**Hand-over: right-angle servo geared motor for belt axes**

I visited a builder of belt-driven gantry axes. He wants a servomotor with an angle gearbox, because a motor in line with the shaft would stick out into the aisle. We would also list it in our catalogue for other machine builders. Plan on 1,200 a year.

**Work.** It drives his high-torque belt, 8 mm pitch and 50 mm wide, over a 28-groove pulley. The belt's middle runs 51 mm outside the mounting flange's face. He needs 165 N m continuously, 385 N m for starts and stops, and 0.5 m/s at the belt. With the power off it must hold 165 N m. After a power cut the machine must know its position without homing. Lost motion at the output: 15 arc minutes at most.

**Supply.** His cabinet drives are set up for 400 V three-phase, 3 kW and 3,000 rpm, with 24 V for a brake. His cables end in M23 plugs.

**Mounting.** The motor lies level.
- Flange: 200 mm, pilot 130 mm, four 11 mm holes on 165 mm.
- Catalogue customers also expect M10 feet, 130 x 105 mm, on two faces (one faces up here), and a 95 mm pilot with four M8 on 115 mm on the gearbox's sides.
- Without the pulley, the gearbox must fit 35 mm machine shafts with a 10 mm key, and come off them again after years.

**Room and mass.** 640 mm along the motor, 320 mm along the output and 270 mm high, pulley and plugs included. At most 55 kg.

**Surroundings.** Indoors, 0 to 40 °C, dusty, hosed down: IP56. The gearbox should run 8,000 hours at continuous load unopened.

**Money.** He pays about €2,600, so our works cost must stay under €1,300.

We have our own turning, milling, gear cutting, grinding, sheet-metal and winding shops. Foundries, moulders, forges, press shops, extruders, heat treaters and bearing dealers supply the rest.

# The design

**What the belt asks of the output**

A 28-groove pulley of 8 mm pitch moves the belt 224 mm a turn, on a pitch radius of 35.65 mm. So 0.5 m/s means 134 rpm, and 385 N m means a pull of 385 / 0.03565 = 10.8 kN. That pull acts 51 mm outside the flange. It loads shaft, bearings and housing harder than the torque does. The slack strand's tension adds twice itself to the load on the shaft; the builder must still name it.

A 3 kW motor at 3,000 rpm gives about 9.6 N m. With 97 % gear efficiency, 165 N m needs a ratio of at least 17.7, and 134 rpm allows at most 22.4. I aim for 20.

**Why two gear stages, and why these**

A direct drive would avoid gears and lost motion. At the gap stress of a 3 kW motor (13 kPa), a rotor space 150 mm across would have to be 360 mm long for 165 N m. That needs over six times the magnet surface, which the price rules out.

A worm gives 20:1 in one stage. At the brief's 2.3 kW, an efficiency of about 85 % would leave some 400 W of heat in a closed box. Gears at 97 % leave about 70 W.

I choose a helical stage of 17:87 followed by a spiral bevel stage of 9:35, which makes 19.9:1. The helical pair sets the motor 53 mm below the output axis. Putting the bevel pair first would lay the middle shaft parallel to the output, with its bearings in the side walls that customers bolt to. The helical wheel has the same hand as the bevel pinion on its shaft, so their thrusts oppose.

**Gears and their bearings**

The helical gears have module 1 and an 11° helix, and the wheel is 18 mm wide. The bevel gears have outer module 3.35 and a 30° spiral. All are 16MnCr5, case hardened. We can neither grind the helical flanks nor lap the bevel pair, so both are cut to finished size before hardening. A crowned bevel pinion makes some allowance for this, and fully rounded bevel roots keep their stress down. I estimate 575 MPa in the bevel roots at peak torque, still to be tested.

The bevel pinion overhangs its bearings, so its head runs in a 33205 and its tail in a lighter 30205, back to back. A slotted nut clamps both cones on a ground spacer. One shim pack sets the pinion's depth, the other the preload.

The hollow output shaft runs in two 32010 taper bearings. Their load centres lie about 47 mm either side of the middle and the belt at 167 mm, so the belt alone loads the nearer one with 10.8 x 214 / 94 = 25 kN at peak, before the slack strand's tension is added.

**One output for a pulley or a customer's shaft**

A solid output shaft would carry the pulley well but would not fit a 35 mm machine shaft. The output is therefore a hollow shaft with a 35 mm bore and a 10 mm keyway, and the pulley sits on a plug-in stub. An M12 screw draws the stub in. The disc that this screw bears on has an M16 thread, so a larger screw can later push the gearbox off its shaft.

The stub is 42CrMo4 and necks from 35 to 30 mm through an 8 mm radius. Toothed belts usually keep an eighth of the tight strand's tension in the slack one, here 10.8 / 7 = 1.5 kN, so the stub carries 10.8 + 2 x 1.5 = 13.8 kN. Where the neck begins, the belt is 60.2 mm away: 13.8 kN x 60.2 mm = 831 N m, or 313 MPa before any notch effect. I therefore induction harden and grind the blend and neck. With the notch effect I estimate 398 MPa against an endurance of 650 to 700 MPa, to be tested. A 25 mm neck would reach 671 MPa. The bush comes with bores up to 32 mm, but 30 mm is the most that keeps an 8 mm key. At the hollow shaft's mouth the belt is 84 mm away: 13.8 kN x 84 mm = 1,159 N m, or 275 MPa in the 35 mm seat. The mouth's edge and the rubbing under it may raise that above the neck's stress, so the seat is hardened there too; to be tested. The stub's key lies deep in the bore and ends 54 mm short of the mouth, away from the highest bending.

A 1215 taper bush holds the pulley. It is a stock part and saves a special clamp.

**The motor**

The stator bore is 56 mm and the stack 150 mm long. Peak output needs 385 / (0.97 x 19.9) = 19.9 N m from the motor, or 27 kPa in the gap. The drive must limit the current there.

Eighteen slots and six poles cog every 20°. Five rows of magnets, each turned 4° from the last, spread that evenly.

The front 6305 bearing locates the rotor. The rear 6203 floats against a wave spring, because the aluminium housing grows more than the shaft. A bought 15 N m brake holds 15 x 19.9 = 299 N m at the output. An absolute multi-turn encoder keeps the position.

**Castings, extrusion and sheet**

The gear housing, input cover and output flange are sand-cast iron. At 1,200 a year the patterns are affordable, and the shapes need at least 1° of draft and stock on the machined faces. The front shield and rear housing are gravity die cast in A356, with their bores turned.

The cost aim decides the motor body. A one-piece cast motor housing would need a long core and deep boring. A 6063 extrusion is sawn, faced to 196 mm and bored, and four long M5 screws clamp it between the end castings. The flat covers are laser cut. The laminations, 360,000 a year, are stamped.

The output flange sits on the housing's 95 mm pilot, which takes the belt pull. A 6 mm dowel at 57.5 mm radius backs up the four screws: 385 / 0.0575 = 6.7 kN, or 237 MPa in shear if it carried everything.

**Oil, water and leads**

The box is filled for life with 2.2 l of oil. The level stands 13 mm below the output axis and wets both wheels. Two windows let oil in between the pinion bearings. Because the closed box builds pressure as it warms, the input seal is a pressure type. Four O-rings close the motor's joints.

Two swivelling M23 sockets sit under the rear housing. The motor leads pass slots in its wall to a plug under the rear cover. The brake pair runs straight from the socket to the brake, and earth has its own screw.

**Assembly and service**

The pinion shaft goes in through a 55 mm access bore opposite the motor, and the bevel wheel through the bottom opening. The hollow shaft is then pressed through the wheel. Shims set mesh and preload before the covers close. The finished motor is turned into mesh and held by four M8 screws.

The encoder is reached by taking off the rear cover. Removing the motor means emptying the oil first, since the level is above the motor's axis. The filling plug is high on the input cover, so draining through it would mean tipping the unit, and at 48 kg that can crush a hand. A second plug of the same kind therefore sits flush in the housing's floor under the helical gears, where 18 mm of iron take its thread without a boss. It lowers the oil to 25 mm below the motor's opening; about 0.4 l stays in the box. The axis must be propped before the motor comes off, since the brake leaves with it.

**Check against the brief**

- Continuous torque: met by calculation, 9.6 x 0.97 x 19.9 = 185 N m. The winding's temperature is to be tested.
- Peak 385 N m: to be tested. The taper bush, rated 405 N m, has only 5 % in hand. A motor wound for 8 A would then draw about 8 x 19.9 / 9.6 = 16.6 A, slightly over the 16 A rating of the winding's connector. This one has a fifth more turns of thinner wire, which makes 16.6 / 1.2 = 13.8 A.
- Belt speed: 0.56 m/s at 151 rpm, to be tested on 400 V. At 3 kW and 8 / 1.2 = 6.67 A the winding should take about 3,000 / (1.73 x 6.67) = 260 V of the 400 V, besides its own drop.
- Supply and M23 plugs: the plugs are met, and so is the brake's supply, at 24 V and 18 / 24 = 0.75 A. The winding is laid out for 400 V three-phase, but the builder must still confirm that his 3 kW drives give its peak of 13.8 A.
- Holding: met, 299 N m before gear friction.
- Position after a power cut: the absolute multi-turn encoder keeps it. The builder must still confirm that his drives read EnDat, and name the axis's travel, since each motor turn counts for 224 / 19.9 = 11.3 mm.
- Lost motion: the tooth gaps add up to about 11 arc minutes. Key play comes on top, so to be tested. The 4 minutes left are only 0.02 mm at the stub key's 17.5 mm radius, which normal keyway tolerances can use up, so that key needs a tight fit in both seats.
- 8,000 hours: not yet met. The pinion shaft's weaker bearing, at its tail, reaches an estimated 10,000 hours or more at rated torque. The output bearings fall short if the belt is tensioned for the peak: its strands then always pull 13.8 kN together, and 13.8 x 214 / 94 = 31 kN on a 32010 rated at about 76 kN gives some 2,400 hours at 134 rpm. They must grow, or the stub needs a support outside the pulley, to be worked out once the builder names the slack strand's tension.
- Size: met, 571 x 285 x 238 mm over flange, stub and plugs.
- Mass: met by estimate, 48 kg.
- IP56 and 0 to 40 °C: to be tested.
- Flange, feet, side faces, 35 mm shafts and belt: met in size. But the output flange covers one side face, and its rim stands 28 mm beyond both foot faces. Customers who use those must take it off, or let it overhang the edge of their plate. The housing's 95 mm pilots are milled and hold js7, looser than a turned pilot.
- Coming off a 35 mm shaft after years: the push-off thread is there for it; to be tested.
- Works cost: not costed, so the €1,300 limit stays open until parts and hours are added up, before release. The extruded body, laser-cut covers, stock taper bush and bought brake and encoder serve it.

One trade-off and one open point remain. Flanks left as hardened will run louder than ground ones. And at the loosest tolerances, the body's grip on the stator is gone once both are about 30 K warmer, so a pin and the potting must then carry the torque. At peak the pin alone would take 19.9 / 0.05 = 0.4 kN, or 32 MPa in shear. Whether the potting keeps the stack centred is to be tested; if it doesn't, the stack needs a tighter fit.

design.py (build123d, millimetres) builds the pieces and their assembly, and ends with product, the parts list, where each made piece names the folder of its shop programs. Its other words: bodies: what moves as one, the first standing still; joins: how the copies of a body hold; joints: a tree, each at 0 in the pose drawn; couples: gears, screws, belts and cables; cables: drawn only; order: each copy with the way it comes from, and how far; show: about six seconds of the product at work; stands: false if it is held, hung or bolted down; mounted: what a wall, door or bench holds; part_of: the larger machine; in_place: wound, tied or threaded where it sits; yearly: how many are made in a year; spec: the ratings, loads, sizes and flows of such a product; drives: what moves each axis; tolerances: datums, sizes and fits that matter, by piece. Part 1 of 3:

FILE: design.py
"""Right-angle servo geared motor: a brushless servomotor on a two-stage helical bevel gearbox, lying on its back."""
import functools
from math import acos, asin, atan, cos, degrees, hypot, log, pi, radians, sin, sqrt, tan

from build123d import *


# ---------------------------------------------------------------- axes and general sizes
OUTPUT_Z = 138  # output axis over the floor
OFFSET = 53  # rotor axis under it: the centre distance of the helical stage
LEAD_IN = 0.5
EDGE_BREAK = 0.3  # on the open cut edges of the iron castings; cut by their programs and not drawn
TIGHT, EASY, PILOT_PLAY = 0.01, 0.015, 0.02  # k6 seats and H7 bores over their nominal size; play of a pilot
SHRINK_FIT, PRESS_FIT, CONE_FIT = 0.08, 0.04, 0.025  # the balancing rings, warmed to go on; both gear wheels, pressed on cold; n6 seats of the taper bearings
LOCK_PIN, STATOR_PIN, LOCK_PIN_FIT = (4, 8), (4, 6), 0.03  # dowels that keep the push-off disc and the stator from turning
PITCH = {3: 0.5, 4: 0.7, 5: 0.8, 6: 1, 8: 1.25, 10: 1.5, 12: 1.75, 16: 2}
SAND_DRAFT, DIE_DRAFT, BLEND = 1, 2, 2
IRON_STOCK, DIE_STOCK = 2.5, 1.5
GASKET, GASKET_FREE = 0.45, 0.5  # fibre jointing, squeezed and as cut

# ---------------------------------------------------------------- gear housing, about the crossing of its axes
HALF_WIDTH, WALL = 66, 7
RELIEF, PAD = 69, 72  # top and end: between the foot pads, and on them
COVER_X = 143
INPUT_X = COVER_X - GASKET
SHOULDER_X, COVER_TOP = 128, 57
PAD_INNER, PAD_OUTER, TOP_PAD, END_PAD, CORNER_R = 29, 61, (68, 101), (-104, -72), 6
FOOT_FIRST, FOOT_PITCH, FOOT_ACROSS, FOOT_THREAD = 46, 130, 105, 15  # M10
BAND_X, BAND_TOP, BAND_SLOPE, COVER_HALF = 120, 45, 30, 69
BOSS_HALF, BOSS_FLAT, BOSS_Y, BOSS_CORNER, BOSS_DRAFT = 66, 45, 77, 5, 7
PILOT_D, PILOT_Y = 95, 80
SIDE_CIRCLE, SIDE_THREAD = 115, 15  # M8
OUTPUT_BORE, OUTPUT_INNER_Y = 80, 45
OUTPUT_RING_Y = 67
CHAMBER_END, CHAMBER_FLOOR, WEB_X = 102, -112, 109
KEYHOLE_R, KEYHOLE_BOTTOM = 50, -115
PINION_BORE, PINION_BOSS_D, PINION_BOSS_END = 52, 68, 111
ACCESS_D = 55
OIL_WAY_X, OIL_WAY = 91, (14, 16)  # two windows into the room between the pinion bearings; one is under oil either way up
WEB_WINDOW_Z, WEB_WINDOW_D = -75, 60
HATCH_X, HATCH_SIZE, LID_SIZE, LID_T, LID_DEPTH = 24, (128, 92), (160, 124), 5, 6
LID_THREAD = 13  # M6
COVER_THREAD, DOWEL_D, DOWEL_L, DOWEL_DEPTH = 15, 6, 16, 9
DRAIN_X, DRAIN_SPOT = 125, 5  # the drain plug lies flush in the floor of the helical chamber

TOP_HOLES = [(x, s * FOOT_ACROSS / 2) for x in (-FOOT_FIRST, FOOT_PITCH - FOOT_FIRST) for s in (-1, 1)]
END_HOLES = [(s * FOOT_ACROSS / 2, z) for z in (FOOT_FIRST, FOOT_FIRST - FOOT_PITCH) for s in (-1, 1)]
COVER_SCREWS = [(s * y, z) for y, z in ((45, 47), (62, 14), (62, -55), (54, -127)) for s in (-1, 1)]
COVER_DOWELS = [(-61, -25), (61, -85)]  # set unevenly, so that the cover fits one way
LID_SCREWS = [(x, s * 54) for x in (-54, 0, 54) for s in (-1, 1)] + [(s * 72, y) for s in (-1, 1) for y in (-22, 22)]

# ---------------------------------------------------------------- input cover and output flange
COVER_T, COVER_CORNER, COVER_R, COVER_PAD_H, COVER_PAD_R = 18, 12, 6, 2.5, 4
MOTOR_X = COVER_X + COVER_T
PLUG_Z, PLUG_SPOT_D, PLUG_SPOT = 43, 23, 1  # DIN 908 M14 x 1.5
COUNTERBORE_M6 = (11, 6.5)
MOTOR_PILOT, MOTOR_PILOT_H, MOTOR_CIRCLE, MOTOR_THREAD = 110, 3.5, 130, 13  # servo flange of EN 50347: pilot 110, holes on 130
NOSE_D, NOSE_BORE, OIL_ROOM_D, OIL_ROOM = 54, 54.2, 64, 5
FLANGE_D, FLANGE_Y, FLANGE_T = 200, 116, 13  # flange A200 of DIN 42948: pilot 130 j6 x 3.5, four holes of 11 on 165
FLANGE_PILOT, FLANGE_PILOT_H, FLANGE_CIRCLE, FLANGE_HOLE = 130, 3.5, 165, 11
FLANGE_H = FLANGE_Y - BOSS_Y
FLANGE_RECESS, FLANGE_FLOOR, FLANGE_SCALLOP = 122, 13, 16
NECK_HALF, NECK_FLAT, NECK_CORNER, NECK_DRAFT = 69, 29, 4, 2
FLANGE_SPOT = (21, 2)  # seats for M10 bolts with washers
FLANGE_DOWEL = (SIDE_CIRCLE / 2 * cos(pi / 4), SIDE_CIRCLE / 2 * sin(pi / 4))  # the pilot takes the belt's pull, this dowel the torque

# ---------------------------------------------------------------- gears
MODULE, PINION_TEETH, WHEEL_TEETH, HELICAL_PLAY = 1, 17, 87, 0.05
HELIX = degrees(acos(MODULE * (PINION_TEETH + WHEEL_TEETH) / (2 * OFFSET)))
WHEEL_HAND = -1  # the helical wheel is left-handed like the bevel pinion on its shaft, so that their thrusts oppose
WHEEL_X, WHEEL_W, WHEEL_HUB, WHEEL_HUB_D, WHEEL_BORE = 115, 18, 1, 34, 22
PINION_X, PINION_W, SHANK_D, SHANK_L, CROSS_PIN_X = 113, 23, 14, 26, 143
BEVEL_MODULE, BEVEL_PINION_TEETH, BEVEL_WHEEL_TEETH = 3.35, 9, 35
BEVEL_PRESSURE, SPIRAL, BEVEL_PLAY = 22.5, 30, (0.1, 0.05)  # transverse pressure angle; play at the heel, taken off pinion and wheel
BEVEL_ADDENDA, BEVEL_CLEARANCE, BEVEL_THICKER = (0.85, 0.5), (0.3, 0.2), 0.14  # in modules; pinion, wheel
BEVEL_CROWN = (0.012, 0)  # share by which a gap widens toward toe and heel, so that the teeth bear in the middle
CONE_DISTANCE = BEVEL_MODULE * hypot(BEVEL_PINION_TEETH, BEVEL_WHEEL_TEETH) / 2
TOE, PINION_HEEL, WHEEL_HEEL, HEAD_BEARING_X = 42, 58, 59, 62
BEVEL_HUB_D, BEVEL_BORE, BEVEL_BACK, BEVEL_RIM, BEVEL_GROOVE = 66, 52, 35, 25, 15
BEVEL_PILOT = (BEVEL_BORE - 0.05, 8)  # the wheel slides this far onto its seat and finds its key before the press fit starts
RATIO = WHEEL_TEETH / PINION_TEETH * BEVEL_WHEEL_TEETH / BEVEL_PINION_TEETH

# ---------------------------------------------------------------- shafts of the gearbox
HEAD_BEARING, PINION_BEARING = (25, 52, 22, 22, 18), (25, 52, 16.25, 15, 13)  # 33205 at the pinion, 30205 at its tail: bore, outside, width, cone, cup
OUTPUT_BEARING = (50, 80, 20, 20, 15.5)  # 32010
TAIL_BEARING_X = WHEEL_X - WHEEL_HUB
NUT_X = WHEEL_X + WHEEL_W + WHEEL_HUB
PINION_SHAFT_END, PINION_SHIM, OUTPUT_SHIM = 142, 1, 2  # shim packs, picked by gauge: the head's sets the pinion's depth, the tail's its preload
SLEEVE_D, PINION_SHIM_BORE, OUTPUT_SHIM_BORE = 30, 44, 72  # the taper bearings' abutment sizes, which leave their cages free
NUT_THREAD, NUT_RELIEF = (20, 1), (18.5, 2)
HEAD_RING_X = HEAD_BEARING_X + HEAD_BEARING[2] + PINION_SHIM
TAIL_RING_X = TAIL_BEARING_X - PINION_BEARING[2] - PINION_SHIM
BORE_RINGS = {35: (37, 1.5, 1.6, 3.4), 52: (55, 2, 2.15, 4.7), 62: (65, 2, 2.15, 5.5), 80: (83.5, 2.5, 2.65, 7)}  # DIN 472: groove, thickness, groove width, band
SHAFT_RINGS = {20: (19, 1.2, 1.3, 2.6), 25: (23.9, 1.2, 1.3, 3)}  # DIN 471
HOLLOW_HALF, HOLLOW_BORE, HOLLOW_SHOULDER_D = 84, 35, 58  # bore 35 H7, keyway to DIN 6885-1
HOLLOW_RING_Y, SEAL_Y, BORE_CAP_Y = -47, 71, -71
DISC_T, DISC_PLAY, DISC_PIN_DEPTH = 10, 0.3, 5
BORE_RELIEF = (0.15, 0.6)  # depth and ramp: the pressed-on wheel narrows the bore under it
STUB_STEP_Y, STUB_END_Y, STUB_D, STUB_BLEND = 101, 201, 30, 8
STUB_HARD = (40, 150)  # the seat in the hollow shaft's mouth, blend and neck are induction hardened against the belt's rotating bending
STUB_Y = HOLLOW_RING_Y + BORE_RINGS[35][1]
DISC_Y = HOLLOW_RING_Y - DISC_T
OUTER_RING_Y = DISC_Y - DISC_PLAY - BORE_RINGS[35][1]
STUB_THREAD = 26  # M12
# Keys to DIN 6885: width, height, length, depth in the shaft, depth in the hub
BEVEL_KEY, STUB_KEY, PULLEY_KEY = (14, 6, 32, 4, 2.3), (10, 8, 70, 5, 3.3), (8, 7, 45, 4, 3.3)
WHEEL_KEY, BRAKE_KEY = (6, 6, 16, 3.5, 2.8), (6, 6, 12, 3.5, 2.8)
STUB_KEY_Y, PULLEY_KEY_Y = -5, 176  # the stub's key lies deep in the bore, away from the mouth where the belt bends it most

# ---------------------------------------------------------------- timing pulley 28-8M-50, for the machine's high-torque belt of 8 pitch, 50 wide
PULLEY_TEETH, PULLEY_D, PULLEY_Y, PULLEY_W = 28, 70.1, 140, 54
PULLEY_MODULE, PULLEY_FLANK, PULLEY_SHIFT, PULLEY_GAP = 2.5, 20, -0.15, 1.7  # a stock hob cuts the grooves, 3.5 deep and 5.9 wide
RIM_D, RIM_T, RIM_SEAT, STAKE = 75, 1.5, 60, (1, 0.6)
RIM_FLAT, RIM_FLARE = 68, 20  # from this diameter the rims flare out to lead the belt in, as in ISO 5294
BUSH_D, BUSH_L, BUSH_TAPER, BUSH_SCREW_R = 47.5, 38, 4, 23  # taper bush 1215
PULLEY_FACE = PULLEY_W + RIM_T + STAKE[1]

# ---------------------------------------------------------------- motor
SQUARE, NOTCH, NOTCH_R = 112, 19, 6
DISC_D, DISC_ACROSS, DISC_H, DISC_SEAT = 160, 140, 15, 14
DISC_BLEND, DISC_EDGE, DISC_CHAMFER = 25, 2, 1.5
BODY_X, REAR_X, REAR_END, COLLAR_X, REAR_COVER_T = 190, 386, 466, 456, 3
CHANNEL_W, CROWN_R = 24, 55.5  # the channel down the middle of each side, and its crowned floor
GROOVES, GROOVE_W, GROOVE_DEPTH = (16, 26), 2, 0.8  # fine grooves at these distances from the middle, and one on the crown
STATOR_D, STATOR_BORE, STATOR_X, STATOR_L, SLOTS, COIL_HEAD = 100, 56, 213, 150, 18, 15
STATOR_FIT = 0.1
FRONT_BORE = 98  # in front of the stack, which stops on the shoulder
LAMINATION_T, LINER_T, SLOT_OPENING, SLOT_MOUTH, SLOT_BACK = 0.5, 0.25, 2, (29.5, 2.4), (43, 4.7)
LAMINATIONS = round(STATOR_L / LAMINATION_T)
COIL_RADII, CUFF, GLUE_GAP = (29, 43.5), 3, 0.03  # the coil heads stay about 3 clear of stack and shields
STATOR_NOTCH, STATOR_PIN_X = (STATOR_PIN[0] + 0.1, 48), 355  # width, and radius of its floor
THERMISTOR_D, THERMISTOR_L, THERMISTOR_LEAD, THERMISTOR_R = 3, 9, 76, 41.5
SPIGOT_L, SPIGOT_PLAY, ROOM_D = 7, 0.03, 91
FRONT_GROOVE, SPIGOT_GROOVE = (95, 2.65), (97, 2.65)  # root and width for O-rings of 2
NAMEPLATE_X = 328
TIE_AT, TIE_CHANNEL, TIE_L, TIE_GRIP = (49, 30), 7, 240, 12
TIE_SCREWS = [(a * TIE_AT[0], b * TIE_AT[1]) for a in (-1, 1) for b in (-1, 1)]
TIE_HEAD_X = BODY_X - TIE_GRIP + TIE_L
NOSE_X, INPUT_SEAL_X, FRONT_BEARING_X, SHIELD_FLOOR_X, SHIELD_POCKET = 149, 150, 161, 183, 20
INPUT_SEAL, SEAL_SEAT = (24, 40, 7), (147, 157.5)  # the seat is wider than the shaft's end, so that the lip clears the cross pin's hole
PRESSURE_LIP = 1.5  # the input seal's lip is shorter by this, and bears the pressure of the closed, warm box at the motor's speed
FRONT_BEARING, REAR_BEARING = (25, 62, 17, 36.6), (17, 40, 12, 24.4)  # 6305 and 6203: bore, outside, width, inner ring
FRONT_RING_X = FRONT_BEARING_X + FRONT_BEARING[2]
CORE_D, MAGNET_T, WRAP_T, POLES, MAGNET_ROWS, MAGNET_ARC, MAGNET_SKEW = 47, 3.5, 0.3, 6, 5, 50, 4
ROTOR_NECK_D, BALANCE_W, BRAKE_SEAT_D, ENCODER_SEAT_D, ROTOR_END = 32, 6, 20, 10, 454
# The brake is a closed unit with its own air gap; its disc floats on the hub, so the motor's lengths and heat do not reach that gap
BRAKE_D, BRAKE_L, BRAKE_BORE, BRAKE_CIRCLE, BRAKE_RECESS, BRAKE_LEAD = 80, 39, 36, 60, 2.5, 257
BRAKE_X, BRAKE_HUB_L, BRAKE_HEXAGON = 381, 14, 30
BRAKE_DISC, BRAKE_GAP = (62, 6), 0.1  # diameter and thickness; play on each side when released
WALL_X, WALL_END, SPRING_L, BEARING_FLOAT = 421, 438, 2, 1  # the rear bearing floats toward the brake as the housing warms
ENCODER_D, ENCODER_L, ENCODER_EAR, ENCODER_PLATE = 56, 26, 33, 0.3
# The encoder rides on the rotor; only the feet of its cranked spring-steel torque plate touch the wall, so it follows the rotor as the housing warms
ENCODER_LIFT, ENCODER_CRANK, ENCODER_FOOT, ENCODER_NECK = 1.7, 29.5, 10, (28, 3)  # room under the plate; radius of its cranks; its width; diameter and top of the neck that holds it
SLOT_R, SLOT_W, SLOT_ANGLES, EARTH_AT = 41, 8, (62, 80), (-19, -33)  # a slot above for the winding's leads, and its like below for the socket's
LEAD_R = (BRAKE_D + ROOM_D) / 4  # the leads lie between the brake's standing shell and the housing
CONNECTOR_R, CONNECTOR, CONNECTOR_SCREW, CONNECTOR_FOOT = 34.5, (11, 13, 23), 17, 3  # width, length of each half, height
REAR_SCREW_AT = 42
SOCKET_AT, SOCKET_HOLE, SOCKET_SCREWS, SOCKET_DROP = ((403, 12), (450, 10)), 16, 20, 16  # M23 angle sockets under the rear housing
SWIVEL, BARREL_L, PLUG_FROM, PLUG_L, GLAND_L, GLAND_ACROSS = (-31, -90), 32, 20, 75, 19, 24
POWER, SIGNAL = 0, 1

# ---------------------------------------------------------------- pose: each gear stands with a tooth in its mate's gap
OUTPUT_TURN = 11.5 * 360 / BEVEL_WHEEL_TEETH - 90
ROTOR_TURN = 90 / PINION_TEETH + WHEEL_HAND * degrees((WHEEL_X - PINION_X) * 2 * sin(radians(HELIX)) / (MODULE * PINION_TEETH))


# ================================================================ sketches and features that several pieces share
def flat(points, plane=Plane.XY, radius=0):
    """A polygon on a plane, with rounded corners if a radius is given."""
    with BuildSketch(plane) as sketch:
        with BuildLine():
            Polyline(*points, close=True)
        make_face()
        if radius:
            fillet(sketch.vertices(), radius)
    return sketch.sketch


def half_section(points):
    """(radius, z) points as the sketch of a turned shape."""
    return flat(points, Plane.XZ)


def stepped(start, steps, edge=LEAD_IN, inside=False):
    """(radius, z) along a shaft or bore of (diameter, end) steps, with every proud edge chamfered."""
    way, points = -1 if inside else 1, []
    radii = [d / 2 for d, _ in steps]
    for k, (r, z0, z1) in enumerate(zip(radii, [start] + [z for _, z in steps], [z for _, z in steps])):
        first = edge if k == 0 else min(edge, max(way * (r - radii[k - 1]), 0))
        last = edge if k == len(steps) - 1 else min(edge, max(way * (r - radii[k + 1]), 0))
        points += [(r - way * first, z0), (r, z0 + first)] if first else [(r, z0)]
        points += [(r, z1 - last), (r - way * last, z1)] if last else [(r, z1)]
    return [p for p, q in zip(points, [None] + points) if q is None or hypot(p[0] - q[0], p[1] - q[1]) > 1e-6]


def on_axis(points):
    return [(0, points[0][1]), *points, (0, points[-1][1])]


def ring_section(bore, outside, z0, z1):
    return half_section([(bore / 2, z0), (outside / 2, z0), (outside / 2, z1), (bore / 2, z1)])


def octagon(half, side):
    return [(half, -side), (half, side), (side, half), (-side, half), (-half, side), (-half, -side), (-side, -half), (side, -half)]


def circle_of(diameter, count=4, first=0):
    return [(diameter / 2 * cos(radians(first + 360 * k / count)), diameter / 2 * sin(radians(first + 360 * k / count))) for k in range(count)]


def drill_depth(d, depth):
    """Full-diameter depth of the tap drill under a thread of that depth."""
    return depth + 2 * PITCH[d] + 0.5


@functools.cache
def tapped(d, depth, point=True):
    """A blind tapped hole that runs from the origin toward -z."""
    core, deep = round(d - PITCH[d] + 0.001, 1) / 2, drill_depth(d, depth) if point else depth + 1.6 * PITCH[d]
    with BuildPart() as hole:
        revolve(half_section([(0, 0), (d / 2, 0), (d / 2, -depth), (core, -depth), (core, -deep), (0, -deep - 0.6 * core * point)]), Axis.Z)
    return hole.part


def reamed(d, depth):
    """A blind dowel hole that runs from the origin toward -z."""
    core = round(d - 0.2, 1) / 2
    with BuildPart() as hole:
        revolve(half_section([(0, 0), (d / 2, 0), (d / 2, -depth), (core, -depth), (core, -depth - 1), (0, -depth - 1 - 0.6 * core)]), Axis.Z)
    return hole.part


def drilled(d, depth):
    """A blind hole with the drill's point, from the origin toward -z."""
    with BuildPart() as hole:
        revolve(half_section([(0, 0), (d / 2, 0), (d / 2, -depth), (0, -depth - 0.3 * d)]), Axis.Z)
    return hole.part


def key_seat(key, shaft_d, z, angle=0):
    """The round-ended seat of a key, on the side of a shaft along z."""
    way = Vector(cos(radians(angle)), sin(radians(angle)), 0)
    with BuildSketch(Plane(way * (shaft_d / 2 - key[3]) + Vector(0, 0, z), x_dir=(0, 0, 1), z_dir=way)) as sketch:
        SlotOverall(key[2], key[0])
    return sketch.sketch


def keyway(key, bore, z=0):
    """The section of a hub's keyway, toward +x."""
    with BuildSketch(Plane.XY.offset(z)) as sketch:
        Rectangle(bore / 2 + key[4], key[0], align=(Align.MIN, Align.CENTER))
    return sketch.sketch


def bore_groove(bore, z, way=1):
    """Groove for a retaining ring whose loaded flank is at z; it widens along way."""
    groove, _, width, _ = BORE_RINGS[bore]
    return ring_section(bore - 2, groove, z, z + way * width)


def shaft_groove(shaft, z, way=1):
    groove, _, width, _ = SHAFT_RINGS[shaft]
    return ring_section(groove, shaft + 2, z, z + way * width)


def pitch_radius(teeth):
    return MODULE * teeth / cos(radians(HELIX)) / 2


def involute_section(teeth, module, helix=0, pressure=20, shift=0, play=0, tip=None, z=0):
    """The transverse section of an involute gear, with a tooth on +x."""
    pitch = module * teeth / cos(radians(helix)) / 2
    alpha = atan(tan(radians(pressure)) / cos(radians(helix)))
    base, root, tip = pitch * cos(alpha), pitch - (1.25 - shift) * module, tip or pitch + (1 + shift) * module
    involute = lambda r: tan(a := acos(min(base / r, 1))) - a
    half = lambda r: (pi / 2 + 2 * shift * tan(radians(pressure))) / teeth - play / 2 / pitch + involute(pitch) - involute(r)
    at = lambda r, angle: (r * cos(angle), r * sin(angle))
    radii = [root + (tip - root) * k / 4 for k in range(5)]
    with BuildSketch(Plane.XY.offset(z)) as sketch:
        with BuildLine():
            for k in range(teeth):
                mid, step = 2 * pi * k / teeth, 2 * pi / teeth
                Spline(*[at(r, mid - half(r)) for r in radii])
                ThreePointArc(at(tip, mid - half(tip)), at(tip, mid), at(tip, mid + half(tip)))
                Spline(*[at(r, mid + half(r)) for r in radii[::-1]])
                ThreePointArc(at(root, mid + half(root)), at(root, mid + step / 2), at(root, mid + step - half(root)))
        make_face()
    return sketch.sketch


def helical_teeth(teeth, width, hand):
    twist = hand * degrees(width * tan(radians(HELIX)) / pitch_radius(teeth))
    return Solid.extrude_linear_with_rotation(involute_section(teeth, MODULE, HELIX, play=HELICAL_PLAY).face(), (0, 0, 0), (0, 0, width), twist)


class Bevel:
    """One member of the spiral bevel pair: axis z, apex at the origin, spherical involute flanks on a logarithmic spiral, fully rounded roots."""

    def __init__(self, is_wheel):
        self.teeth, self.hand = (BEVEL_WHEEL_TEETH, 1) if is_wheel else (BEVEL_PINION_TEETH, -1)
        radius = BEVEL_MODULE * self.teeth / 2
        self.pitch = asin(radius / CONE_DISTANCE)
        self.base = asin(sin(self.pitch) * cos(radians(BEVEL_PRESSURE)))
        self.tip = self.pitch + atan(BEVEL_ADDENDA[is_wheel] * BEVEL_MODULE / CONE_DISTANCE)
        self.root = self.pitch - atan((BEVEL_ADDENDA[not is_wheel] + BEVEL_CLEARANCE[is_wheel]) * BEVEL_MODULE / CONE_DISTANCE)
        self.gap = (BEVEL_MODULE * (pi / 2 + self.hand * BEVEL_THICKER) + BEVEL_PLAY[is_wheel]) / radius
        self.crown = BEVEL_CROWN[is_wheel]
        # The root is the largest round that the gap holds; it meets the flanks on the form cone
        cones = [self.root + (self.pitch - self.root) * k / 200 for k in range(1, 201)]
        self.round, self.form = min((hypot(self.flank(cone) * self.square(cone), cone - self.root) ** 2 / (2 * (cone - self.root)), cone) for cone in cones)

    def involute(self, cone):
        cone = max(cone, self.base)
        return acos(min(cos(cone) / cos(self.base), 1)) / sin(self.base) - acos(min(tan(self.base) / tan(cone), 1))

    def square(self, cone):
        """What a turn about the axis measures square to the teeth."""
        return sin(cone) / hypot(1, tan(radians(SPIRAL)) * sin(cone) / sin(self.pitch))

    def flank(self, cone):
        return self.gap / 2 + self.involute(cone) - self.involute(self.pitch)

    def half_gap(self, cone):
        high = max(cone - self.root, 0)
        return self.flank(cone) if cone >= self.form else sqrt(high * (2 * self.round - high)) / self.square(cone)

    def in_root(self, share):
        """The cone at that share of the root's arc, from its bottom to the flank."""
        return self.root + self.round * (1 - cos(share * acos(1 - (self.form - self.root) / self.round)))

    def spiral(self, distance):
        return self.hand * tan(radians(SPIRAL)) * log(distance / CONE_DISTANCE) / sin(self.pitch)

    def ray(self, distance, cone, across):
        """The direction to a point of the first gap; across runs from -1 on one flank to 1 on the other."""
        along = (2 * distance - TOE - CONE_DISTANCE) / (CONE_DISTANCE - TOE)
        turn = self.spiral(distance) + across * self.half_gap(cone) * (1 + self.crown * along ** 2)
        return Vector(sin(cone) * cos(turn), sin(cone) * sin(turn), cos(cone))

    def section(self, distance):
        """The gap's section square to the pitch cone."""
        normal = self.ray(distance, self.pitch, 0)

        def point(cone, across):
            far = distance
            for _ in range(8):
                way = self.ray(far, cone, across)
                far = distance / way.dot(normal)
            return way * far

        left, right = ([point(self.form + (self.tip - self.form) * (k / 5.7) ** 1.3, across) for k in range(7)] for across in (-1, 1))
        root = [right[0], *[point(self.in_root(k / 4), 1 if k > 0 else -1) for k in range(3, -4, -1)], left[0]]
        peak = (left[-1] + right[-1]) - (left[3] + right[3]) / 2
        spline = lambda points: Edge.make_spline(points, parameters=list(range(len(points))))
        return Wire([spline(left), Edge.make_line(left[-1], peak), Edge.make_line(peak, right[-1]), spline(right[::-1]), spline(root)])

    def gap_solid(self):
        return Solid.make_loft([self.section(38 + 5 * k) for k in range(7)])


# ================================================================ gear housing and its covers
CAST_PAD, CAST_RELIEF = PAD + IRON_STOCK, RELIEF + IRON_STOCK
CAST_FLOOR, CAST_INPUT, PRINT_L = -OUTPUT_Z - IRON_STOCK, INPUT_X + IRON_STOCK, 40
CAST_SIDE = [(-61, CAST_FLOOR), (CAST_INPUT, CAST_FLOOR), (CAST_INPUT, COVER_TOP - 2), (SHOULDER_X - 4, CAST_RELIEF),
             (TOP_PAD[1] + IRON_STOCK, CAST_RELIEF), (TOP_PAD[1] + IRON_STOCK, CAST_PAD), (TOP_PAD[0] - IRON_STOCK, CAST_PAD), (TOP_PAD[0] - IRON_STOCK, CAST_RELIEF),
             (IRON_STOCK - PAD_INNER, CAST_RELIEF), (IRON_STOCK - PAD_INNER, CAST_PAD), (-CAST_PAD, CAST_PAD),
             (-CAST_PAD, PAD_INNER - IRON_STOCK), (-CAST_RELIEF, PAD_INNER - IRON_STOCK), (-CAST_RELIEF, END_PAD[1] + IRON_STOCK), (-CAST_PAD, END_PAD[1] + IRON_STOCK),
             (-CAST_PAD, END_PAD[0] - IRON_STOCK), (1.5 - RELIEF, END_PAD[0] - IRON_STOCK)]
MILLED_SIDE = [(-RELIEF, -OUTPUT_Z), (INPUT_X, -OUTPUT_Z), (INPUT_X, RELIEF), (TOP_PAD[1], RELIEF), (TOP_PAD[1], PAD), (TOP_PAD[0], PAD), (TOP_PAD[0], RELIEF),
               (-PAD_INNER, RELIEF), (-PAD_INNER, PAD), (-PAD, PAD), (-PAD, PAD_INNER), (-RELIEF, PAD_INNER),
               (-RELIEF, END_PAD[1]), (-PAD, END_PAD[1]), (-PAD, END_PAD[0]), (-RELIEF, END_PAD[0])]
ALONG_Y = Plane((0, 0, 0), x_dir=(1, 0, 0), z_dir=(0, -1, 0))


def keyhole(plane, grow=0):
    """The opening for the helical stage; its floor is drafted both ways from the middle."""
    side, floor = KEYHOLE_R + grow, KEYHOLE_BOTTOM - grow
    edge = floor + side * tan(radians(SAND_DRAFT))
    with BuildSketch(plane) as sketch:
        Circle(side)
        add(flat([(-side, 0), (-side, edge), (0, floor), (side, edge), (side, 0)]))
        fillet(sketch.vertices().group_by(Axis.Y)[1], 20 + grow)
    return sketch.sketch


def leaning(x):
    """A plane across the housing that has the draft of the half y < 0."""
    return Plane((x, 0, 0), x_dir=(-tan(radians(SAND_DRAFT)), 1, 0), z_dir=(1, tan(radians(SAND_DRAFT)), 0))


def housing_casting():
    """The outside as cast, parted in the plane y = 0."""
    with BuildPart() as part:
        with BuildSketch(ALONG_Y):
            add(flat(CAST_SIDE))
            offset(amount=HALF_WIDTH * tan(radians(SAND_DRAFT)), kind=Kind.INTERSECTION)
        extrude(amount=HALF_WIDTH, taper=SAND_DRAFT)
        # The corner between the foot pads is stepped down and rounded
        side = ALONG_Y.offset(HALF_WIDTH)
        with BuildSketch(side) as corner:
            add(flat([(-PAD_OUTER, PAD + 9), (-PAD - 9, PAD + 9), (-PAD - 9, PAD_OUTER), (1 - RELIEF, PAD_OUTER), (1 - RELIEF, RELIEF - 1), (-PAD_OUTER, RELIEF - 1)]))
            fillet(corner.vertices().sort_by_distance((0, 0, 0))[2], CORNER_R)
        extrude(amount=-HALF_WIDTH, taper=SAND_DRAFT, mode=Mode.SUBTRACT)
        band = [(BAND_X, CAST_FLOOR), (CAST_INPUT, CAST_FLOOR), (CAST_INPUT, BAND_TOP), (BAND_X, BAND_TOP)]
        extrude(flat(band, side), amount=COVER_HALF - HALF_WIDTH, dir=side.z_dir, taper=BAND_SLOPE)
        extrude(flat(octagon(BOSS_HALF + 1, BOSS_FLAT), side, BOSS_CORNER), amount=BOSS_Y + IRON_STOCK - HALF_WIDTH, dir=side.z_dir, taper=BOSS_DRAFT)
        fillet(part.faces().filter_by(Plane.XZ).sort_by(SortBy.AREA)[-2].inner_wires()[0].edges(), BLEND)
        with BuildSketch(ALONG_Y.offset(BOSS_Y + IRON_STOCK)):
            Circle(PILOT_D / 2 + IRON_STOCK)
        extrude(amount=PILOT_Y - BOSS_Y, taper=BOSS_DRAFT)
        split(bisect_by=Plane((INPUT_X, COVER_CORNER - COVER_HALF - 1, COVER_TOP), z_dir=(7, -4, 4)), keep=Keep.BOTTOM)
        mirror(about=Plane.XZ)
    return part.part


def half_core():
    """Half of the rooms as cast, drafted from the joint at y = 0: gear chamber, helical chamber, assembly opening and output bore."""
    inner, side, slope = RELIEF - WALL, HALF_WIDTH - WALL, tan(radians(SAND_DRAFT))
    with BuildPart() as part:
        extrude(flat([(-inner, CHAMBER_FLOOR), (CHAMBER_END, CHAMBER_FLOOR), (CHAMBER_END, inner), (-inner, inner)], ALONG_Y, 12), amount=side, taper=SAND_DRAFT)
        fillet(part.edges().group_by(Axis.Y)[0], 4)
        # Hub of the output bearing, ring for the pitch circle's threads, bosses for the foot holes
        wall = ALONG_Y.offset(side + 1)
        with BuildSketch(wall):
            Circle(OUTPUT_BORE / 2 + 11)
        extrude(amount=OUTPUT_INNER_Y - side - 1, taper=5, mode=Mode.SUBTRACT)
        with BuildSketch(wall):
            Circle(SIDE_CIRCLE / 2 + 11)
        extrude(amount=-8, taper=5, mode=Mode.SUBTRACT)
        with BuildSketch(wall):
            with Locations((-FOOT_FIRST - 8, FOOT_FIRST + 8)):
                RectangleRounded(38, 38, 10)
            with Locations((FOOT_PITCH - FOOT_FIRST + 8, inner)):
                RectangleRounded(40, 32, 10)
            # The lowest boss runs on into the thick floor, which feeds it as it freezes
            with Locations((-inner, CHAMBER_FLOOR)):
                RectangleRounded(32, 2 * (FOOT_FIRST - FOOT_PITCH + 12 - CHAMBER_FLOOR), 10)
        extrude(amount=OUTPUT_INNER_Y - side - 2, taper=2, mode=Mode.SUBTRACT)
        # Boss of the pinion bearings, tied to top and sides by ribs
        with BuildSketch(leaning(HEAD_BEARING_X + 1)) as ribs:
            Circle(PINION_BOSS_D / 2)
            add(flat([(0, -5 - HALF_WIDTH * slope), (0, 5 + HALF_WIDTH * slope), (-HALF_WIDTH, 5), (-HALF_WIDTH, -5)]))
            Rectangle(10, RELIEF, align=(Align.CENTER, Align.MIN))
            fillet(ribs.vertices().filter_by(lambda v: v.X < -1 and hypot(v.X, v.Y) < PINION_BOSS_D / 2 + 1), 4)
        extrude(amount=CHAMBER_END - HEAD_BEARING_X, dir=(1, 0, 0), mode=Mode.SUBTRACT)
        fillet(part.edges().filter_by(GeomType.CIRCLE).filter_by(lambda edge: edge.is_closed and edge.arc_center.Y < -OUTPUT_INNER_Y - 1), BLEND)
        add(helical_chamber())
        with BuildSketch(Plane.YZ.offset(CHAMBER_END - 15)):
            with Locations((0, WEB_WINDOW_Z)):
                Circle(WEB_WINDOW_D / 2)
        extrude(amount=WEB_X - CHAMBER_END + 18)
        with BuildSketch(Plane.XY.offset(CAST_FLOOR - 3)) as hatch:
            with Locations((HATCH_X, 0)):
                Trapezoid(HATCH_SIZE[0], HATCH_SIZE[1] / 2, 90 - SAND_DRAFT, rotation=180, align=(Align.CENTER, Align.MIN))
            fillet(hatch.vertices().group_by(Axis.Y)[0], 12)
        extrude(amount=CHAMBER_FLOOR - CAST_FLOOR + 5)
        with BuildSketch(ALONG_Y):
            Circle(OUTPUT_BORE / 2 - IRON_STOCK + PILOT_Y * slope)
        extrude(amount=PILOT_Y + IRON_STOCK + 1, taper=SAND_DRAFT)
        split(bisect_by=ALONG_Y)
    return part.part


def helical_chamber():
    """The room behind the web, round the end of the pinion's boss."""
    with BuildPart() as part:
        extrude(keyhole(Plane.YZ.offset(WEB_X - 2)), amount=CAST_INPUT + 5 - WEB_X)
        split(bisect_by=leaning(WEB_X))
        with BuildSketch(Plane.YZ.offset(WEB_X - 2)):
            Circle(PINION_BOSS_D / 2)
        extrude(amount=PINION_BOSS_END + 4 - WEB_X, mode=Mode.SUBTRACT)
        fillet(part.faces().sort_by(Axis.X)[0].edges(), BLEND)
    return part.part


def rod_core(oil_ways=True):
    """It lies between the half cores and leaves the pinion bore and the access bore; its two lugs leave the oil ways."""
    with BuildPart() as part:
        with BuildSketch(Plane.YZ.offset(-CAST_PAD - 3)):
            Circle(PINION_BORE / 2 - IRON_STOCK)
        extrude(amount=CAST_PAD + 3 + CAST_INPUT + PRINT_L)
        if oil_ways:
            with BuildSketch(Plane((OIL_WAY_X, 0, 0), x_dir=(1, 0, 0), z_dir=(0, 1, 1))):
                RectangleRounded(*OIL_WAY, 5)
            extrude(amount=PINION_BOSS_D / 2 + 1, both=True)
    return part.part


def make_gear_housing():
    with BuildPart() as part:
        add(housing_casting())
        extrude(flat(MILLED_SIDE, ALONG_Y), amount=PILOT_Y, both=True, mode=Mode.INTERSECT)
        half = half_core()
        add([half, half.mirror(Plane.XZ), rod_core()], mode=Mode.SUBTRACT)
        for way in (-1, 1):
            side = Plane((0, 0, 0), x_dir=(1, 0, 0), z_dir=(0, way, 0))
            # Boss face with its pilot, bearing bore and ring groove
            faced = [(PILOT_D / 2, BOSS_Y), (PAD + 20, BOSS_Y), (PAD + 20, PILOT_Y), (PILOT_D / 2 - LEAD_IN, PILOT_Y), (PILOT_D / 2, PILOT_Y - LEAD_IN)]
            bored = on_axis([((OUTPUT_BORE + EASY) / 2, OUTPUT_INNER_Y - 1), ((OUTPUT_BORE + EASY) / 2, PILOT_Y - 1), (OUTPUT_BORE / 2 + 1, PILOT_Y)])
            for section in (half_section(faced), half_section(bored), bore_groove(OUTPUT_BORE, OUTPUT_RING_Y + BORE_RINGS[80][1], -1)):
                revolve(side * section, Axis.Y, mode=Mode.SUBTRACT)
            with Locations(side.offset(BOSS_Y)), Locations(*circle_of(SIDE_CIRCLE)):
                add(tapped(8, SIDE_THREAD), mode=Mode.SUBTRACT)
        with Locations(Plane((0, BOSS_Y, 0), x_dir=(1, 0, 0), z_dir=(0, 1, 0))), Locations(FLANGE_DOWEL):
            add(reamed(DOWEL_D - TIGHT, DOWEL_DEPTH), mode=Mode.SUBTRACT)
        # Pinion bore with two ring grooves, and the access bore in line with it
        radius = (PINION_BORE + EASY) / 2
        bored = on_axis([(radius, HEAD_BEARING_X), (radius, PINION_BOSS_END - 1), (radius + 1, PINION_BOSS_END), (PINION_BOSS_D / 2 + 2, PINION_BOSS_END), (PINION_BOSS_D / 2 + 2, PINION_BOSS_END + 3)])
        access = on_axis([(ACCESS_D / 2 + LEAD_IN, -RELIEF), (ACCESS_D / 2, LEAD_IN - RELIEF), (ACCESS_D / 2, WALL + 1 - RELIEF)])
        thick = BORE_RINGS[PINION_BORE][1]
        for section in (half_section(bored), half_section(access), bore_groove(PINION_BORE, HEAD_RING_X + thick, -1), bore_groove(PINION_BORE, TAIL_RING_X - thick)):
            revolve(Plane.YZ * section, Axis.X, mode=Mode.SUBTRACT)
        # Foot holes
        with Locations(Plane.XY.offset(PAD)), Locations(*TOP_HOLES):
            add(tapped(10, FOOT_THREAD), mode=Mode.SUBTRACT)
        with Locations(*[Location((-PAD, y, z), (0, -90, 0)) for y, z in END_HOLES]):
            add(tapped(10, FOOT_THREAD), mode=Mode.SUBTRACT)
        # Input face
        with Locations(Plane.YZ.offset(INPUT_X)):
            with Locations(*COVER_SCREWS):
                add(tapped(6, COVER_THREAD), mode=Mode.SUBTRACT)
            with Locations(*COVER_DOWELS):
                add(reamed(DOWEL_D - TIGHT, DOWEL_DEPTH), mode=Mode.SUBTRACT)
        # Drain, through the floor of the helical chamber
        with Locations(Location((DRAIN_X, 0, -OUTPUT_Z), (180, 0, 0))):
            CounterBoreHole(7, PLUG_SPOT_D / 2, DRAIN_SPOT, OUTPUT_Z + KEYHOLE_BOTTOM + 1)
        # Seat of the assembly cover
        with BuildSketch(Plane.XY.offset(-OUTPUT_Z)):
            with Locations((HATCH_X, 0)):
                RectangleRounded(LID_SIZE[0] + 1, LID_SIZE[1] + 1, 20.5)
        extrude(amount=LID_DEPTH, mode=Mode.SUBTRACT)
        with Locations(*[Location((HATCH_X + x, y, LID_DEPTH - OUTPUT_Z), (180, 0, 0)) for x, y in LID_SCREWS]):
            add(tapped(6, LID_THREAD), mode=Mode.SUBTRACT)
    return part.part


COVER_OUTLINE = [(-COVER_HALF, 7 - OUTPUT_Z), (7 - COVER_HALF, -OUTPUT_Z), (COVER_HALF - 7, -OUTPUT_Z), (COVER_HALF, 7 - OUTPUT_Z), (COVER_HALF, COVER_TOP - COVER_CORNER),
                 (COVER_HALF - COVER_CORNER, COVER_TOP), (COVER_CORNER - COVER_HALF, COVER_TOP), (-COVER_HALF, COVER_TOP - COVER_CORNER)]
COVER_PAD = [(53, COVER_TOP + 9), (53, 38), (60, 28), (COVER_HALF + 9, 28), (COVER_HALF + 9, COVER_TOP + 9)]
MOTOR_SCREWS = circle_of(MOTOR_CIRCLE, first=45)


def make_input_cover():
    """z = 0 on the gasket, the origin on the pinion shaft's axis."""
    with BuildPart() as part:
        extrude(flat(COVER_OUTLINE, radius=COVER_R), amount=COVER_T + COVER_PAD_H, taper=SAND_DRAFT)
        # The outer face is milled down between the two raised corners
        with BuildSketch(Plane.XY.offset(COVER_T)):
            Rectangle(4 * COVER_HALF, 4 * OUTPUT_Z)
            for way in (-1, 1):
                add(flat([(way * x, y) for x, y in COVER_PAD], radius=COVER_PAD_R), mode=Mode.SUBTRACT)
        extrude(amount=COVER_PAD_H, mode=Mode.SUBTRACT)
        with Locations((0, -OFFSET)):
            add(revolved_cover_bore(), mode=Mode.SUBTRACT)
        with BuildSketch():
            Circle(OIL_ROOM_D / 2)
        extrude(amount=OIL_ROOM, mode=Mode.SUBTRACT)
        with Locations((0, 0, COVER_T)):
            with Locations(*COVER_SCREWS):
                CounterBoreHole(3.3, COUNTERBORE_M6[0] / 2, COUNTERBORE_M6[1])
            with Locations((0, PLUG_Z)):
                CounterBoreHole(7, PLUG_SPOT_D / 2, PLUG_SPOT)
            with Locations((0, -OFFSET)), Locations(*MOTOR_SCREWS):
                add(tapped(8, MOTOR_THREAD, point=False), mode=Mode.SUBTRACT)
        with Locations(*[Location((x, y, 0), (180, 0, 0)) for x, y in COVER_DOWELS]):
            add(reamed(DOWEL_D + 0.02, DOWEL_DEPTH), mode=Mode.SUBTRACT)
    return part.part


def revolved_cover_bore():
    """Bore for the motor's nose and recess for its pilot."""
    with BuildPart() as part:
        revolve(half_section(on_axis(stepped(0, [(NOSE_BORE, COVER_T - MOTOR_PILOT_H - 0.5), (MOTOR_PILOT + PILOT_PLAY, COVER_T)], inside=True))), Axis.Z)
    return part.part


def input_gasket_sketch():
    with BuildSketch() as sketch:
        add(flat(COVER_OUTLINE, radius=COVER_R))
        offset(amount=-1.5)
        add(keyhole(Plane.XY, 0.5), mode=Mode.SUBTRACT)
        with Locations(*COVER_SCREWS, *COVER_DOWELS):
            Circle(3.3, mode=Mode.SUBTRACT)
    return sketch.sketch


def make_input_gasket():
    with BuildPart() as part:
        extrude(input_gasket_sketch(), amount=GASKET_FREE)
    return part.part


def lid_gasket_sketch():
    with BuildSketch() as sketch:
        RectangleRounded(*LID_SIZE, 20)
        RectangleRounded(*HATCH_SIZE, 12, mode=Mode.SUBTRACT)
        with Locations(*LID_SCREWS):
            Circle(3.3, mode=Mode.SUBTRACT)
    return sketch.sketch


def make_assembly_cover_gasket():
    with BuildPart() as part:
        extrude(lid_gasket_sketch(), amount=GASKET_FREE)
    return part.part


def make_assembly_cover():
    with BuildPart() as part:
        with BuildSketch():
            RectangleRounded(*LID_SIZE, 20)
        extrude(amount=LID_T)
        with Locations((0, 0, LID_T)), Locations(*LID_SCREWS):
            CounterSinkHole(3.3, 6.72, counter_sink_angle=90)
    return part.part


FLANGE_BACK, FLANGE_DOWEL_DEPTH = FLANGE_H - FLANGE_T, DOWEL_L - DOWEL_DEPTH + 1
FLANGE_OUTSIDE = [(FLANGE_D / 2 - LEAD_IN, FLANGE_BACK), (FLANGE_D / 2, FLANGE_BACK + LEAD_IN), (FLANGE_D / 2, FLANGE_H - 2), (FLANGE_D / 2 - 2, FLANGE_H), (FLANGE_PILOT / 2, FLANGE_H),
                  (FLANGE_PILOT / 2, FLANGE_H + FLANGE_PILOT_H - LEAD_IN), (FLANGE_PILOT / 2 - LEAD_IN, FLANGE_H + FLANGE_PILOT_H)]
FLANGE_INSIDE = stepped(0, [(PILOT_D + PILOT_PLAY, FLANGE_FLOOR), (FLANGE_RECESS, FLANGE_H + FLANGE_PILOT_H)], inside=True)


def flange_neck(stock=0):
    """The eight-sided neck, blended into the back of the disc, as cast."""
    with BuildPart() as part:
        extrude(flat(octagon(NECK_HALF + 1, NECK_FLAT), Plane.XY.offset(FLANGE_BACK), NECK_CORNER), amount=FLANGE_BACK + stock, dir=(0, 0, -1), taper=NECK_DRAFT)
        revolve(half_section(on_axis([(FLANGE_CIRCLE / 2, FLANGE_BACK), (FLANGE_CIRCLE / 2, FLANGE_H)])), Axis.Z)
        fillet(part.faces().filter_by(Plane.XY).sort_by(Axis.Z)[1].inner_wires()[0].edges(), BLEND)
    return part.part


def make_output_flange():
    """z = 0 on the housing's boss."""
    with BuildPart() as part:
        revolve(half_section(on_axis(FLANGE_OUTSIDE)), Axis.Z)
        add(flange_neck())
        revolve(half_section(on_axis(FLANGE_INSIDE)), Axis.Z, mode=Mode.SUBTRACT)
        with Locations((0, 0, FLANGE_H + FLANGE_PILOT_H)):
            with Locations(*circle_of(SIDE_CIRCLE)):
                CounterBoreHole(4.5, FLANGE_SCALLOP / 2, FLANGE_H + FLANGE_PILOT_H - FLANGE_FLOOR + 1)
        with Locations(Location((0, 0, 0), (180, 0, 0))), Locations(*circle_of(FLANGE_CIRCLE, first=45)):
            Hole(FLANGE_HOLE / 2)
            Cylinder(FLANGE_SPOT[0] / 2, FLANGE_BACK + FLANGE_SPOT[1], align=(Align.CENTER, Align.CENTER, Align.MAX), mode=Mode.SUBTRACT)
        with Locations(Location((*FLANGE_DOWEL, 0), (180, 0, 0))):
            add(reamed(DOWEL_D + 0.02, FLANGE_DOWEL_DEPTH), mode=Mode.SUBTRACT)
    return part.part


# ================================================================ gears and shafts; own z of the bevel pair is the distance from the crossing of the axes
PINION, WHEEL = Bevel(False), Bevel(True)
PINION_HEAD_R = PINION_HEEL * tan(PINION.tip)
PINION_HEAD = [(TOE * tan(PINION.tip), TOE), (PINION_HEAD_R, PINION_HEEL), (PINION_HEAD_R, HEAD_BEARING_X - 1.5), (PINION_HEAD_R - 1.5, HEAD_BEARING_X)]
PINION_STEPS = [(PINION_BEARING[0] + CONE_FIT, TAIL_BEARING_X - 1), (WHEEL_BORE + PRESS_FIT, NUT_X - 3), (NUT_THREAD[0], PINION_SHAFT_END)]
PINION_STEM = [(PINION_STEPS[0][0] / 2, HEAD_BEARING_X), *stepped(HEAD_BEARING_X, PINION_STEPS)[2:]]
WHEEL_KEY_X = TAIL_BEARING_X + 0.5 + WHEEL_KEY[2] / 2


def make_bevel_pinion_shaft():
    with BuildPart() as part:
        revolve(half_section(on_axis(PINION_HEAD + PINION_STEM)), Axis.Z)
        with PolarLocations(0, BEVEL_PINION_TEETH):
            add(PINION.gap_solid(), mode=Mode.SUBTRACT)
        revolve(ring_section(NUT_RELIEF[0], NUT_THREAD[0] + 1, NUT_X - 3, NUT_X - 3 + NUT_RELIEF[1]), Axis.Z, mode=Mode.SUBTRACT)
        extrude(key_seat(WHEEL_KEY, WHEEL_BORE, WHEEL_KEY_X), amount=WHEEL_KEY[1], mode=Mode.SUBTRACT)
    return part.part


SLEEVE_X = HEAD_BEARING_X + HEAD_BEARING[3]
SLEEVE_L = TAIL_BEARING_X - PINION_BEARING[3] - SLEEVE_X
SLEEVE_OUTSIDE, SLEEVE_INSIDE = stepped(0, [(SLEEVE_D, SLEEVE_L)]), stepped(0, [(PINION_BEARING[0] + 0.2, SLEEVE_L)], inside=True)


def make_bearing_spacer():  # the nut clamps both cones solid on it
    with BuildPart() as part:
        revolve(half_section(SLEEVE_OUTSIDE + SLEEVE_INSIDE[::-1]), Axis.Z)
    return part.part


BEVEL_FRONT = [(BEVEL_HUB_D / 2 - LEAD_IN, 0), (BEVEL_HUB_D / 2, LEAD_IN), (BEVEL_HUB_D / 2, TOE / tan(WHEEL.tip)), (TOE, TOE / tan(WHEEL.tip)), (WHEEL_HEEL, WHEEL_HEEL / tan(WHEEL.tip))]
BEVEL_REAR = [(WHEEL_HEEL, BEVEL_RIM), (TOE, BEVEL_BACK - 5), (BEVEL_HUB_D / 2, BEVEL_BACK - 5), (BEVEL_HUB_D / 2, BEVEL_BACK - LEAD_IN), (BEVEL_HUB_D / 2 - LEAD_IN, BEVEL_BACK)]
BEVEL_INSIDE = stepped(0, [(BEVEL_BORE, BEVEL_BACK)], 1, inside=True)


def make_bevel_wheel():
    with BuildPart() as part:
        revolve(half_section(BEVEL_FRONT + BEVEL_REAR + BEVEL_INSIDE[::-1]), Axis.Z)
        revolve(ring_section(BEVEL_HUB_D, 2 * TOE, 0, BEVEL_GROOVE), Axis.Z, mode=Mode.SUBTRACT)
        with PolarLocations(0, BEVEL_WHEEL_TEETH):
            add(WHEEL.gap_solid(), mode=Mode.SUBTRACT)
        extrude(keyway(BEVEL_KEY, BEVEL_BORE), amount=BEVEL_BACK, mode=Mode.SUBTRACT)
    return part.part


WHEEL_INSIDE = stepped(-WHEEL_HUB, [(WHEEL_BORE, WHEEL_W + WHEEL_HUB)], inside=True)


def make_helical_wheel():  # left-handed
    with BuildPart() as part:
        add(helical_teeth(WHEEL_TEETH, WHEEL_W, WHEEL_HAND))
        revolve(half_section(on_axis([(WHEEL_HUB_D / 2, -WHEEL_HUB), (WHEEL_HUB_D / 2, WHEEL_W + WHEEL_HUB)])), Axis.Z)
        revolve(half_section(on_axis(WHEEL_INSIDE)), Axis.Z, mode=Mode.SUBTRACT)
        extrude(keyway(WHEEL_KEY, WHEEL_BORE, -WHEEL_HUB), amount=WHEEL_W + 2 * WHEEL_HUB, mode=Mode.SUBTRACT)
    return part.part

SHANK = [((SHANK_D + 0.03) / 2, PINION_W), *stepped(PINION_W, [(SHANK_D + 0.03, PINION_W + SHANK_L)], 1)[2:]]
CROSS_PIN_D = 5


def make_motor_pinion():  # right-handed
    with BuildPart() as part:
        add(helical_teeth(PINION_TEETH, PINION_W, -WHEEL_HAND))
        revolve(half_section(on_axis(SHANK)), Axis.Z)
        with Locations(Plane.YZ), Locations((0, CROSS_PIN_X - PINION_X)):
            Hole(CROSS_PIN_D / 2)
    return part.part


HOLLOW_STEPS = [(OUTPUT_BEARING[0] + CONE_FIT, 1 - BEVEL_BACK), (BEVEL_PILOT[0], 1 - BEVEL_BACK + BEVEL_PILOT[1]), (BEVEL_BORE + PRESS_FIT, 0), (HOLLOW_SHOULDER_D, OUTPUT_INNER_Y),
                (OUTPUT_BEARING[0] + CONE_FIT, HOLLOW_HALF)]
HOLLOW_OUTSIDE = stepped(-HOLLOW_HALF, HOLLOW_STEPS, 1)
HOLLOW_INSIDE = stepped(-HOLLOW_HALF, [(HOLLOW_BORE + EASY, HOLLOW_HALF)], 1, inside=True)
BEVEL_KEY_Y = -1.5 - BEVEL_KEY[2] / 2
RELIEF_R, RELIEF_FROM, RELIEF_TO = HOLLOW_BORE / 2 + BORE_RELIEF[0], -BEVEL_BACK - 1, 1
HOLLOW_RELIEF = [(RELIEF_R - 3 * BORE_RELIEF[0], RELIEF_FROM - 3 * BORE_RELIEF[1]), (RELIEF_R, RELIEF_FROM), (RELIEF_R, RELIEF_TO), (RELIEF_R - 3 * BORE_RELIEF[0], RELIEF_TO + 3 * BORE_RELIEF[1])]


def make_hollow_shaft():
    with BuildPart() as part:
        revolve(half_section(HOLLOW_OUTSIDE + HOLLOW_INSIDE[::-1]), Axis.Z)
        for section in (bore_groove(HOLLOW_BORE, STUB_Y, -1), bore_groove(HOLLOW_BORE, OUTER_RING_Y), half_section(HOLLOW_RELIEF)):
            revolve(section, Axis.Z, mode=Mode.SUBTRACT)
        extrude(keyway(STUB_KEY, HOLLOW_BORE), amount=HOLLOW_HALF, both=True, mode=Mode.SUBTRACT)
        extrude(key_seat(BEVEL_KEY, BEVEL_BORE, BEVEL_KEY_Y, 180), amount=BEVEL_KEY[1] + 2, mode=Mode.SUBTRACT)
    return part.part


SPACER_OUTSIDE = stepped(0, [(HOLLOW_SHOULDER_D + 2, OUTPUT_INNER_Y - BEVEL_BACK)])
SPACER_INSIDE = stepped(0, [(OUTPUT_BEARING[0] + 0.2, OUTPUT_INNER_Y - BEVEL_BACK)], inside=True)


def make_wheel_spacer():
    with BuildPart() as part:
        revolve(half_section(SPACER_OUTSIDE + SPACER_INSIDE[::-1]), Axis.Z)
    return part.part


DISC_R = HOLLOW_BORE / 2 - 0.15
DISC_OUTSIDE = stepped(0, [(2 * DISC_R, DISC_T)])


def make_push_off_disc():  # an M16 screw in it pushes the gearbox off its shaft, against the outer ring; its pin lies in the keyway
    with BuildPart() as part:
        revolve(half_section(on_axis(DISC_OUTSIDE)), Axis.Z)
        Hole(8)
        with Locations(Location((DISC_R, 0, DISC_T / 2), (0, 90, 0))):
            add(reamed(LOCK_PIN[0] - LOCK_PIN_FIT, DISC_PIN_DEPTH), mode=Mode.SUBTRACT)
    return part.part


STUB_R, BLEND_CENTRE = (HOLLOW_BORE - 0.01) / 2, STUB_D / 2 + STUB_BLEND
BLEND_Y = STUB_STEP_Y + sqrt(STUB_BLEND ** 2 - (BLEND_CENTRE - STUB_R) ** 2)
STUB_SEAT = [(STUB_R - 1, STUB_Y), (STUB_R, STUB_Y + 1), (STUB_R, STUB_STEP_Y)]
STUB_NECK = [(STUB_D / 2, BLEND_Y), (STUB_D / 2, STUB_END_Y - 1), (STUB_D / 2 - 1, STUB_END_Y)]
CENTRE_HOLE = 2.5


def make_stub_shaft():
    with BuildPart() as part:
        with BuildSketch(Plane.XZ):
            with BuildLine():
                Polyline(*STUB_NECK, (0, STUB_END_Y), (0, STUB_Y), *STUB_SEAT)
                RadiusArc(STUB_SEAT[-1], STUB_NECK[0], STUB_BLEND)
            make_face()
        revolve(axis=Axis.Z)
        with Locations(Location((0, 0, STUB_Y), (180, 0, 0))):
            add(tapped(12, STUB_THREAD), mode=Mode.SUBTRACT)
        revolve(half_section([(0, STUB_END_Y), (CENTRE_HOLE, STUB_END_Y), (0, STUB_END_Y - CENTRE_HOLE / tan(radians(30)))]), Axis.Z, mode=Mode.SUBTRACT)
        extrude(key_seat(STUB_KEY, HOLLOW_BORE, STUB_KEY_Y), amount=STUB_KEY[1], mode=Mode.SUBTRACT)
        extrude(key_seat(PULLEY_KEY, STUB_D, PULLEY_KEY_Y), amount=PULLEY_KEY[1], mode=Mode.SUBTRACT)
    return part.part


BUSH_SMALL_R = BUSH_D / 2 - BUSH_L * tan(radians(BUSH_TAPER))
PULLEY_BACK = -RIM_T - STAKE[1]
PULLEY_INSIDE = [(BUSH_SMALL_R - 0.2, PULLEY_BACK), (BUSH_SMALL_R - 0.2, PULLEY_FACE - BUSH_L - 0.2 / tan(radians(BUSH_TAPER))), (BUSH_D / 2, PULLEY_FACE)]
BUSH_SCREWS, BUSH_THREAD = [(0, s * BUSH_SCREW_R) for s in (-1, 1)], 19  # as in every taper lock hub, half of each hole is thread, half lies in the bush
JACK_AT, JACK_HOLE = (BUSH_SCREW_R * cos(pi / 4), BUSH_SCREW_R * sin(pi / 4)), (10.5, 12)  # in the third hole the thread is the bush's: a screw there pushes the hub off
LIP_BORE, RIM_BORE = RIM_SEAT - 3, RIM_SEAT + 0.2


def pulley_body(staked):
    """The lips that hold the rims stand straight until they are staked over."""
    spread, high = STAKE
    with BuildPart() as part:
        extrude(involute_section(PULLEY_TEETH, PULLEY_MODULE, 0, PULLEY_FLANK, PULLEY_SHIFT, PULLEY_GAP, PULLEY_D / 2), amount=PULLEY_W)
        revolve(half_section(on_axis([(RIM_SEAT / 2, PULLEY_BACK), (RIM_SEAT / 2, PULLEY_FACE)])), Axis.Z)
        for face, way in ((PULLEY_BACK, -1), (PULLEY_FACE, 1)):
            lip = ring_section(RIM_SEAT - 1, RIM_SEAT + 2 * spread, face, face - way * high) if staked else ring_section(LIP_BORE, RIM_SEAT, face, face + way * LIP_H)
            revolve(lip, Axis.Z)
        with Locations((0, 0, PULLEY_FACE)), Locations(*BUSH_SCREWS):
            add(tapped(10, BUSH_THREAD), mode=Mode.SUBTRACT)
        with Locations((*JACK_AT, PULLEY_FACE)):
            add(drilled(*JACK_HOLE), mode=Mode.SUBTRACT)
        revolve(half_section(on_axis(PULLEY_INSIDE)), Axis.Z, mode=Mode.SUBTRACT)
    return part.part


LIP_H = STAKE[1] * ((RIM_SEAT + 2 * STAKE[0]) ** 2 - RIM_SEAT ** 2) / (RIM_SEAT ** 2 - LIP_BORE ** 2)


def make_timing_pulley():
    return pulley_body(staked=True)


def rim_section(bore, outside):
    """z = 0 against the teeth."""
    flare = radians(RIM_FLARE)
    edge = (outside - RIM_FLAT) / 2 * tan(flare)
    with BuildSketch(Plane.XZ) as sketch:
        add(flat([(bore / 2, 0), (RIM_FLAT / 2, 0), (outside / 2, edge), (outside / 2, edge + RIM_T / cos(flare)), (RIM_FLAT / 2 - RIM_T * tan(flare / 2), RIM_T), (bore / 2, RIM_T)]))
        for radius in (2 * RIM_T, RIM_T):
            fillet(sketch.vertices().sort_by_distance((RIM_FLAT / 2, 2 * RIM_T - radius, 0))[0], radius)
    return sketch.sketch


def make_pulley_rim():
    with BuildPart() as part:
        revolve(rim_section(RIM_BORE, RIM_D), Axis.Z)
    return part.part
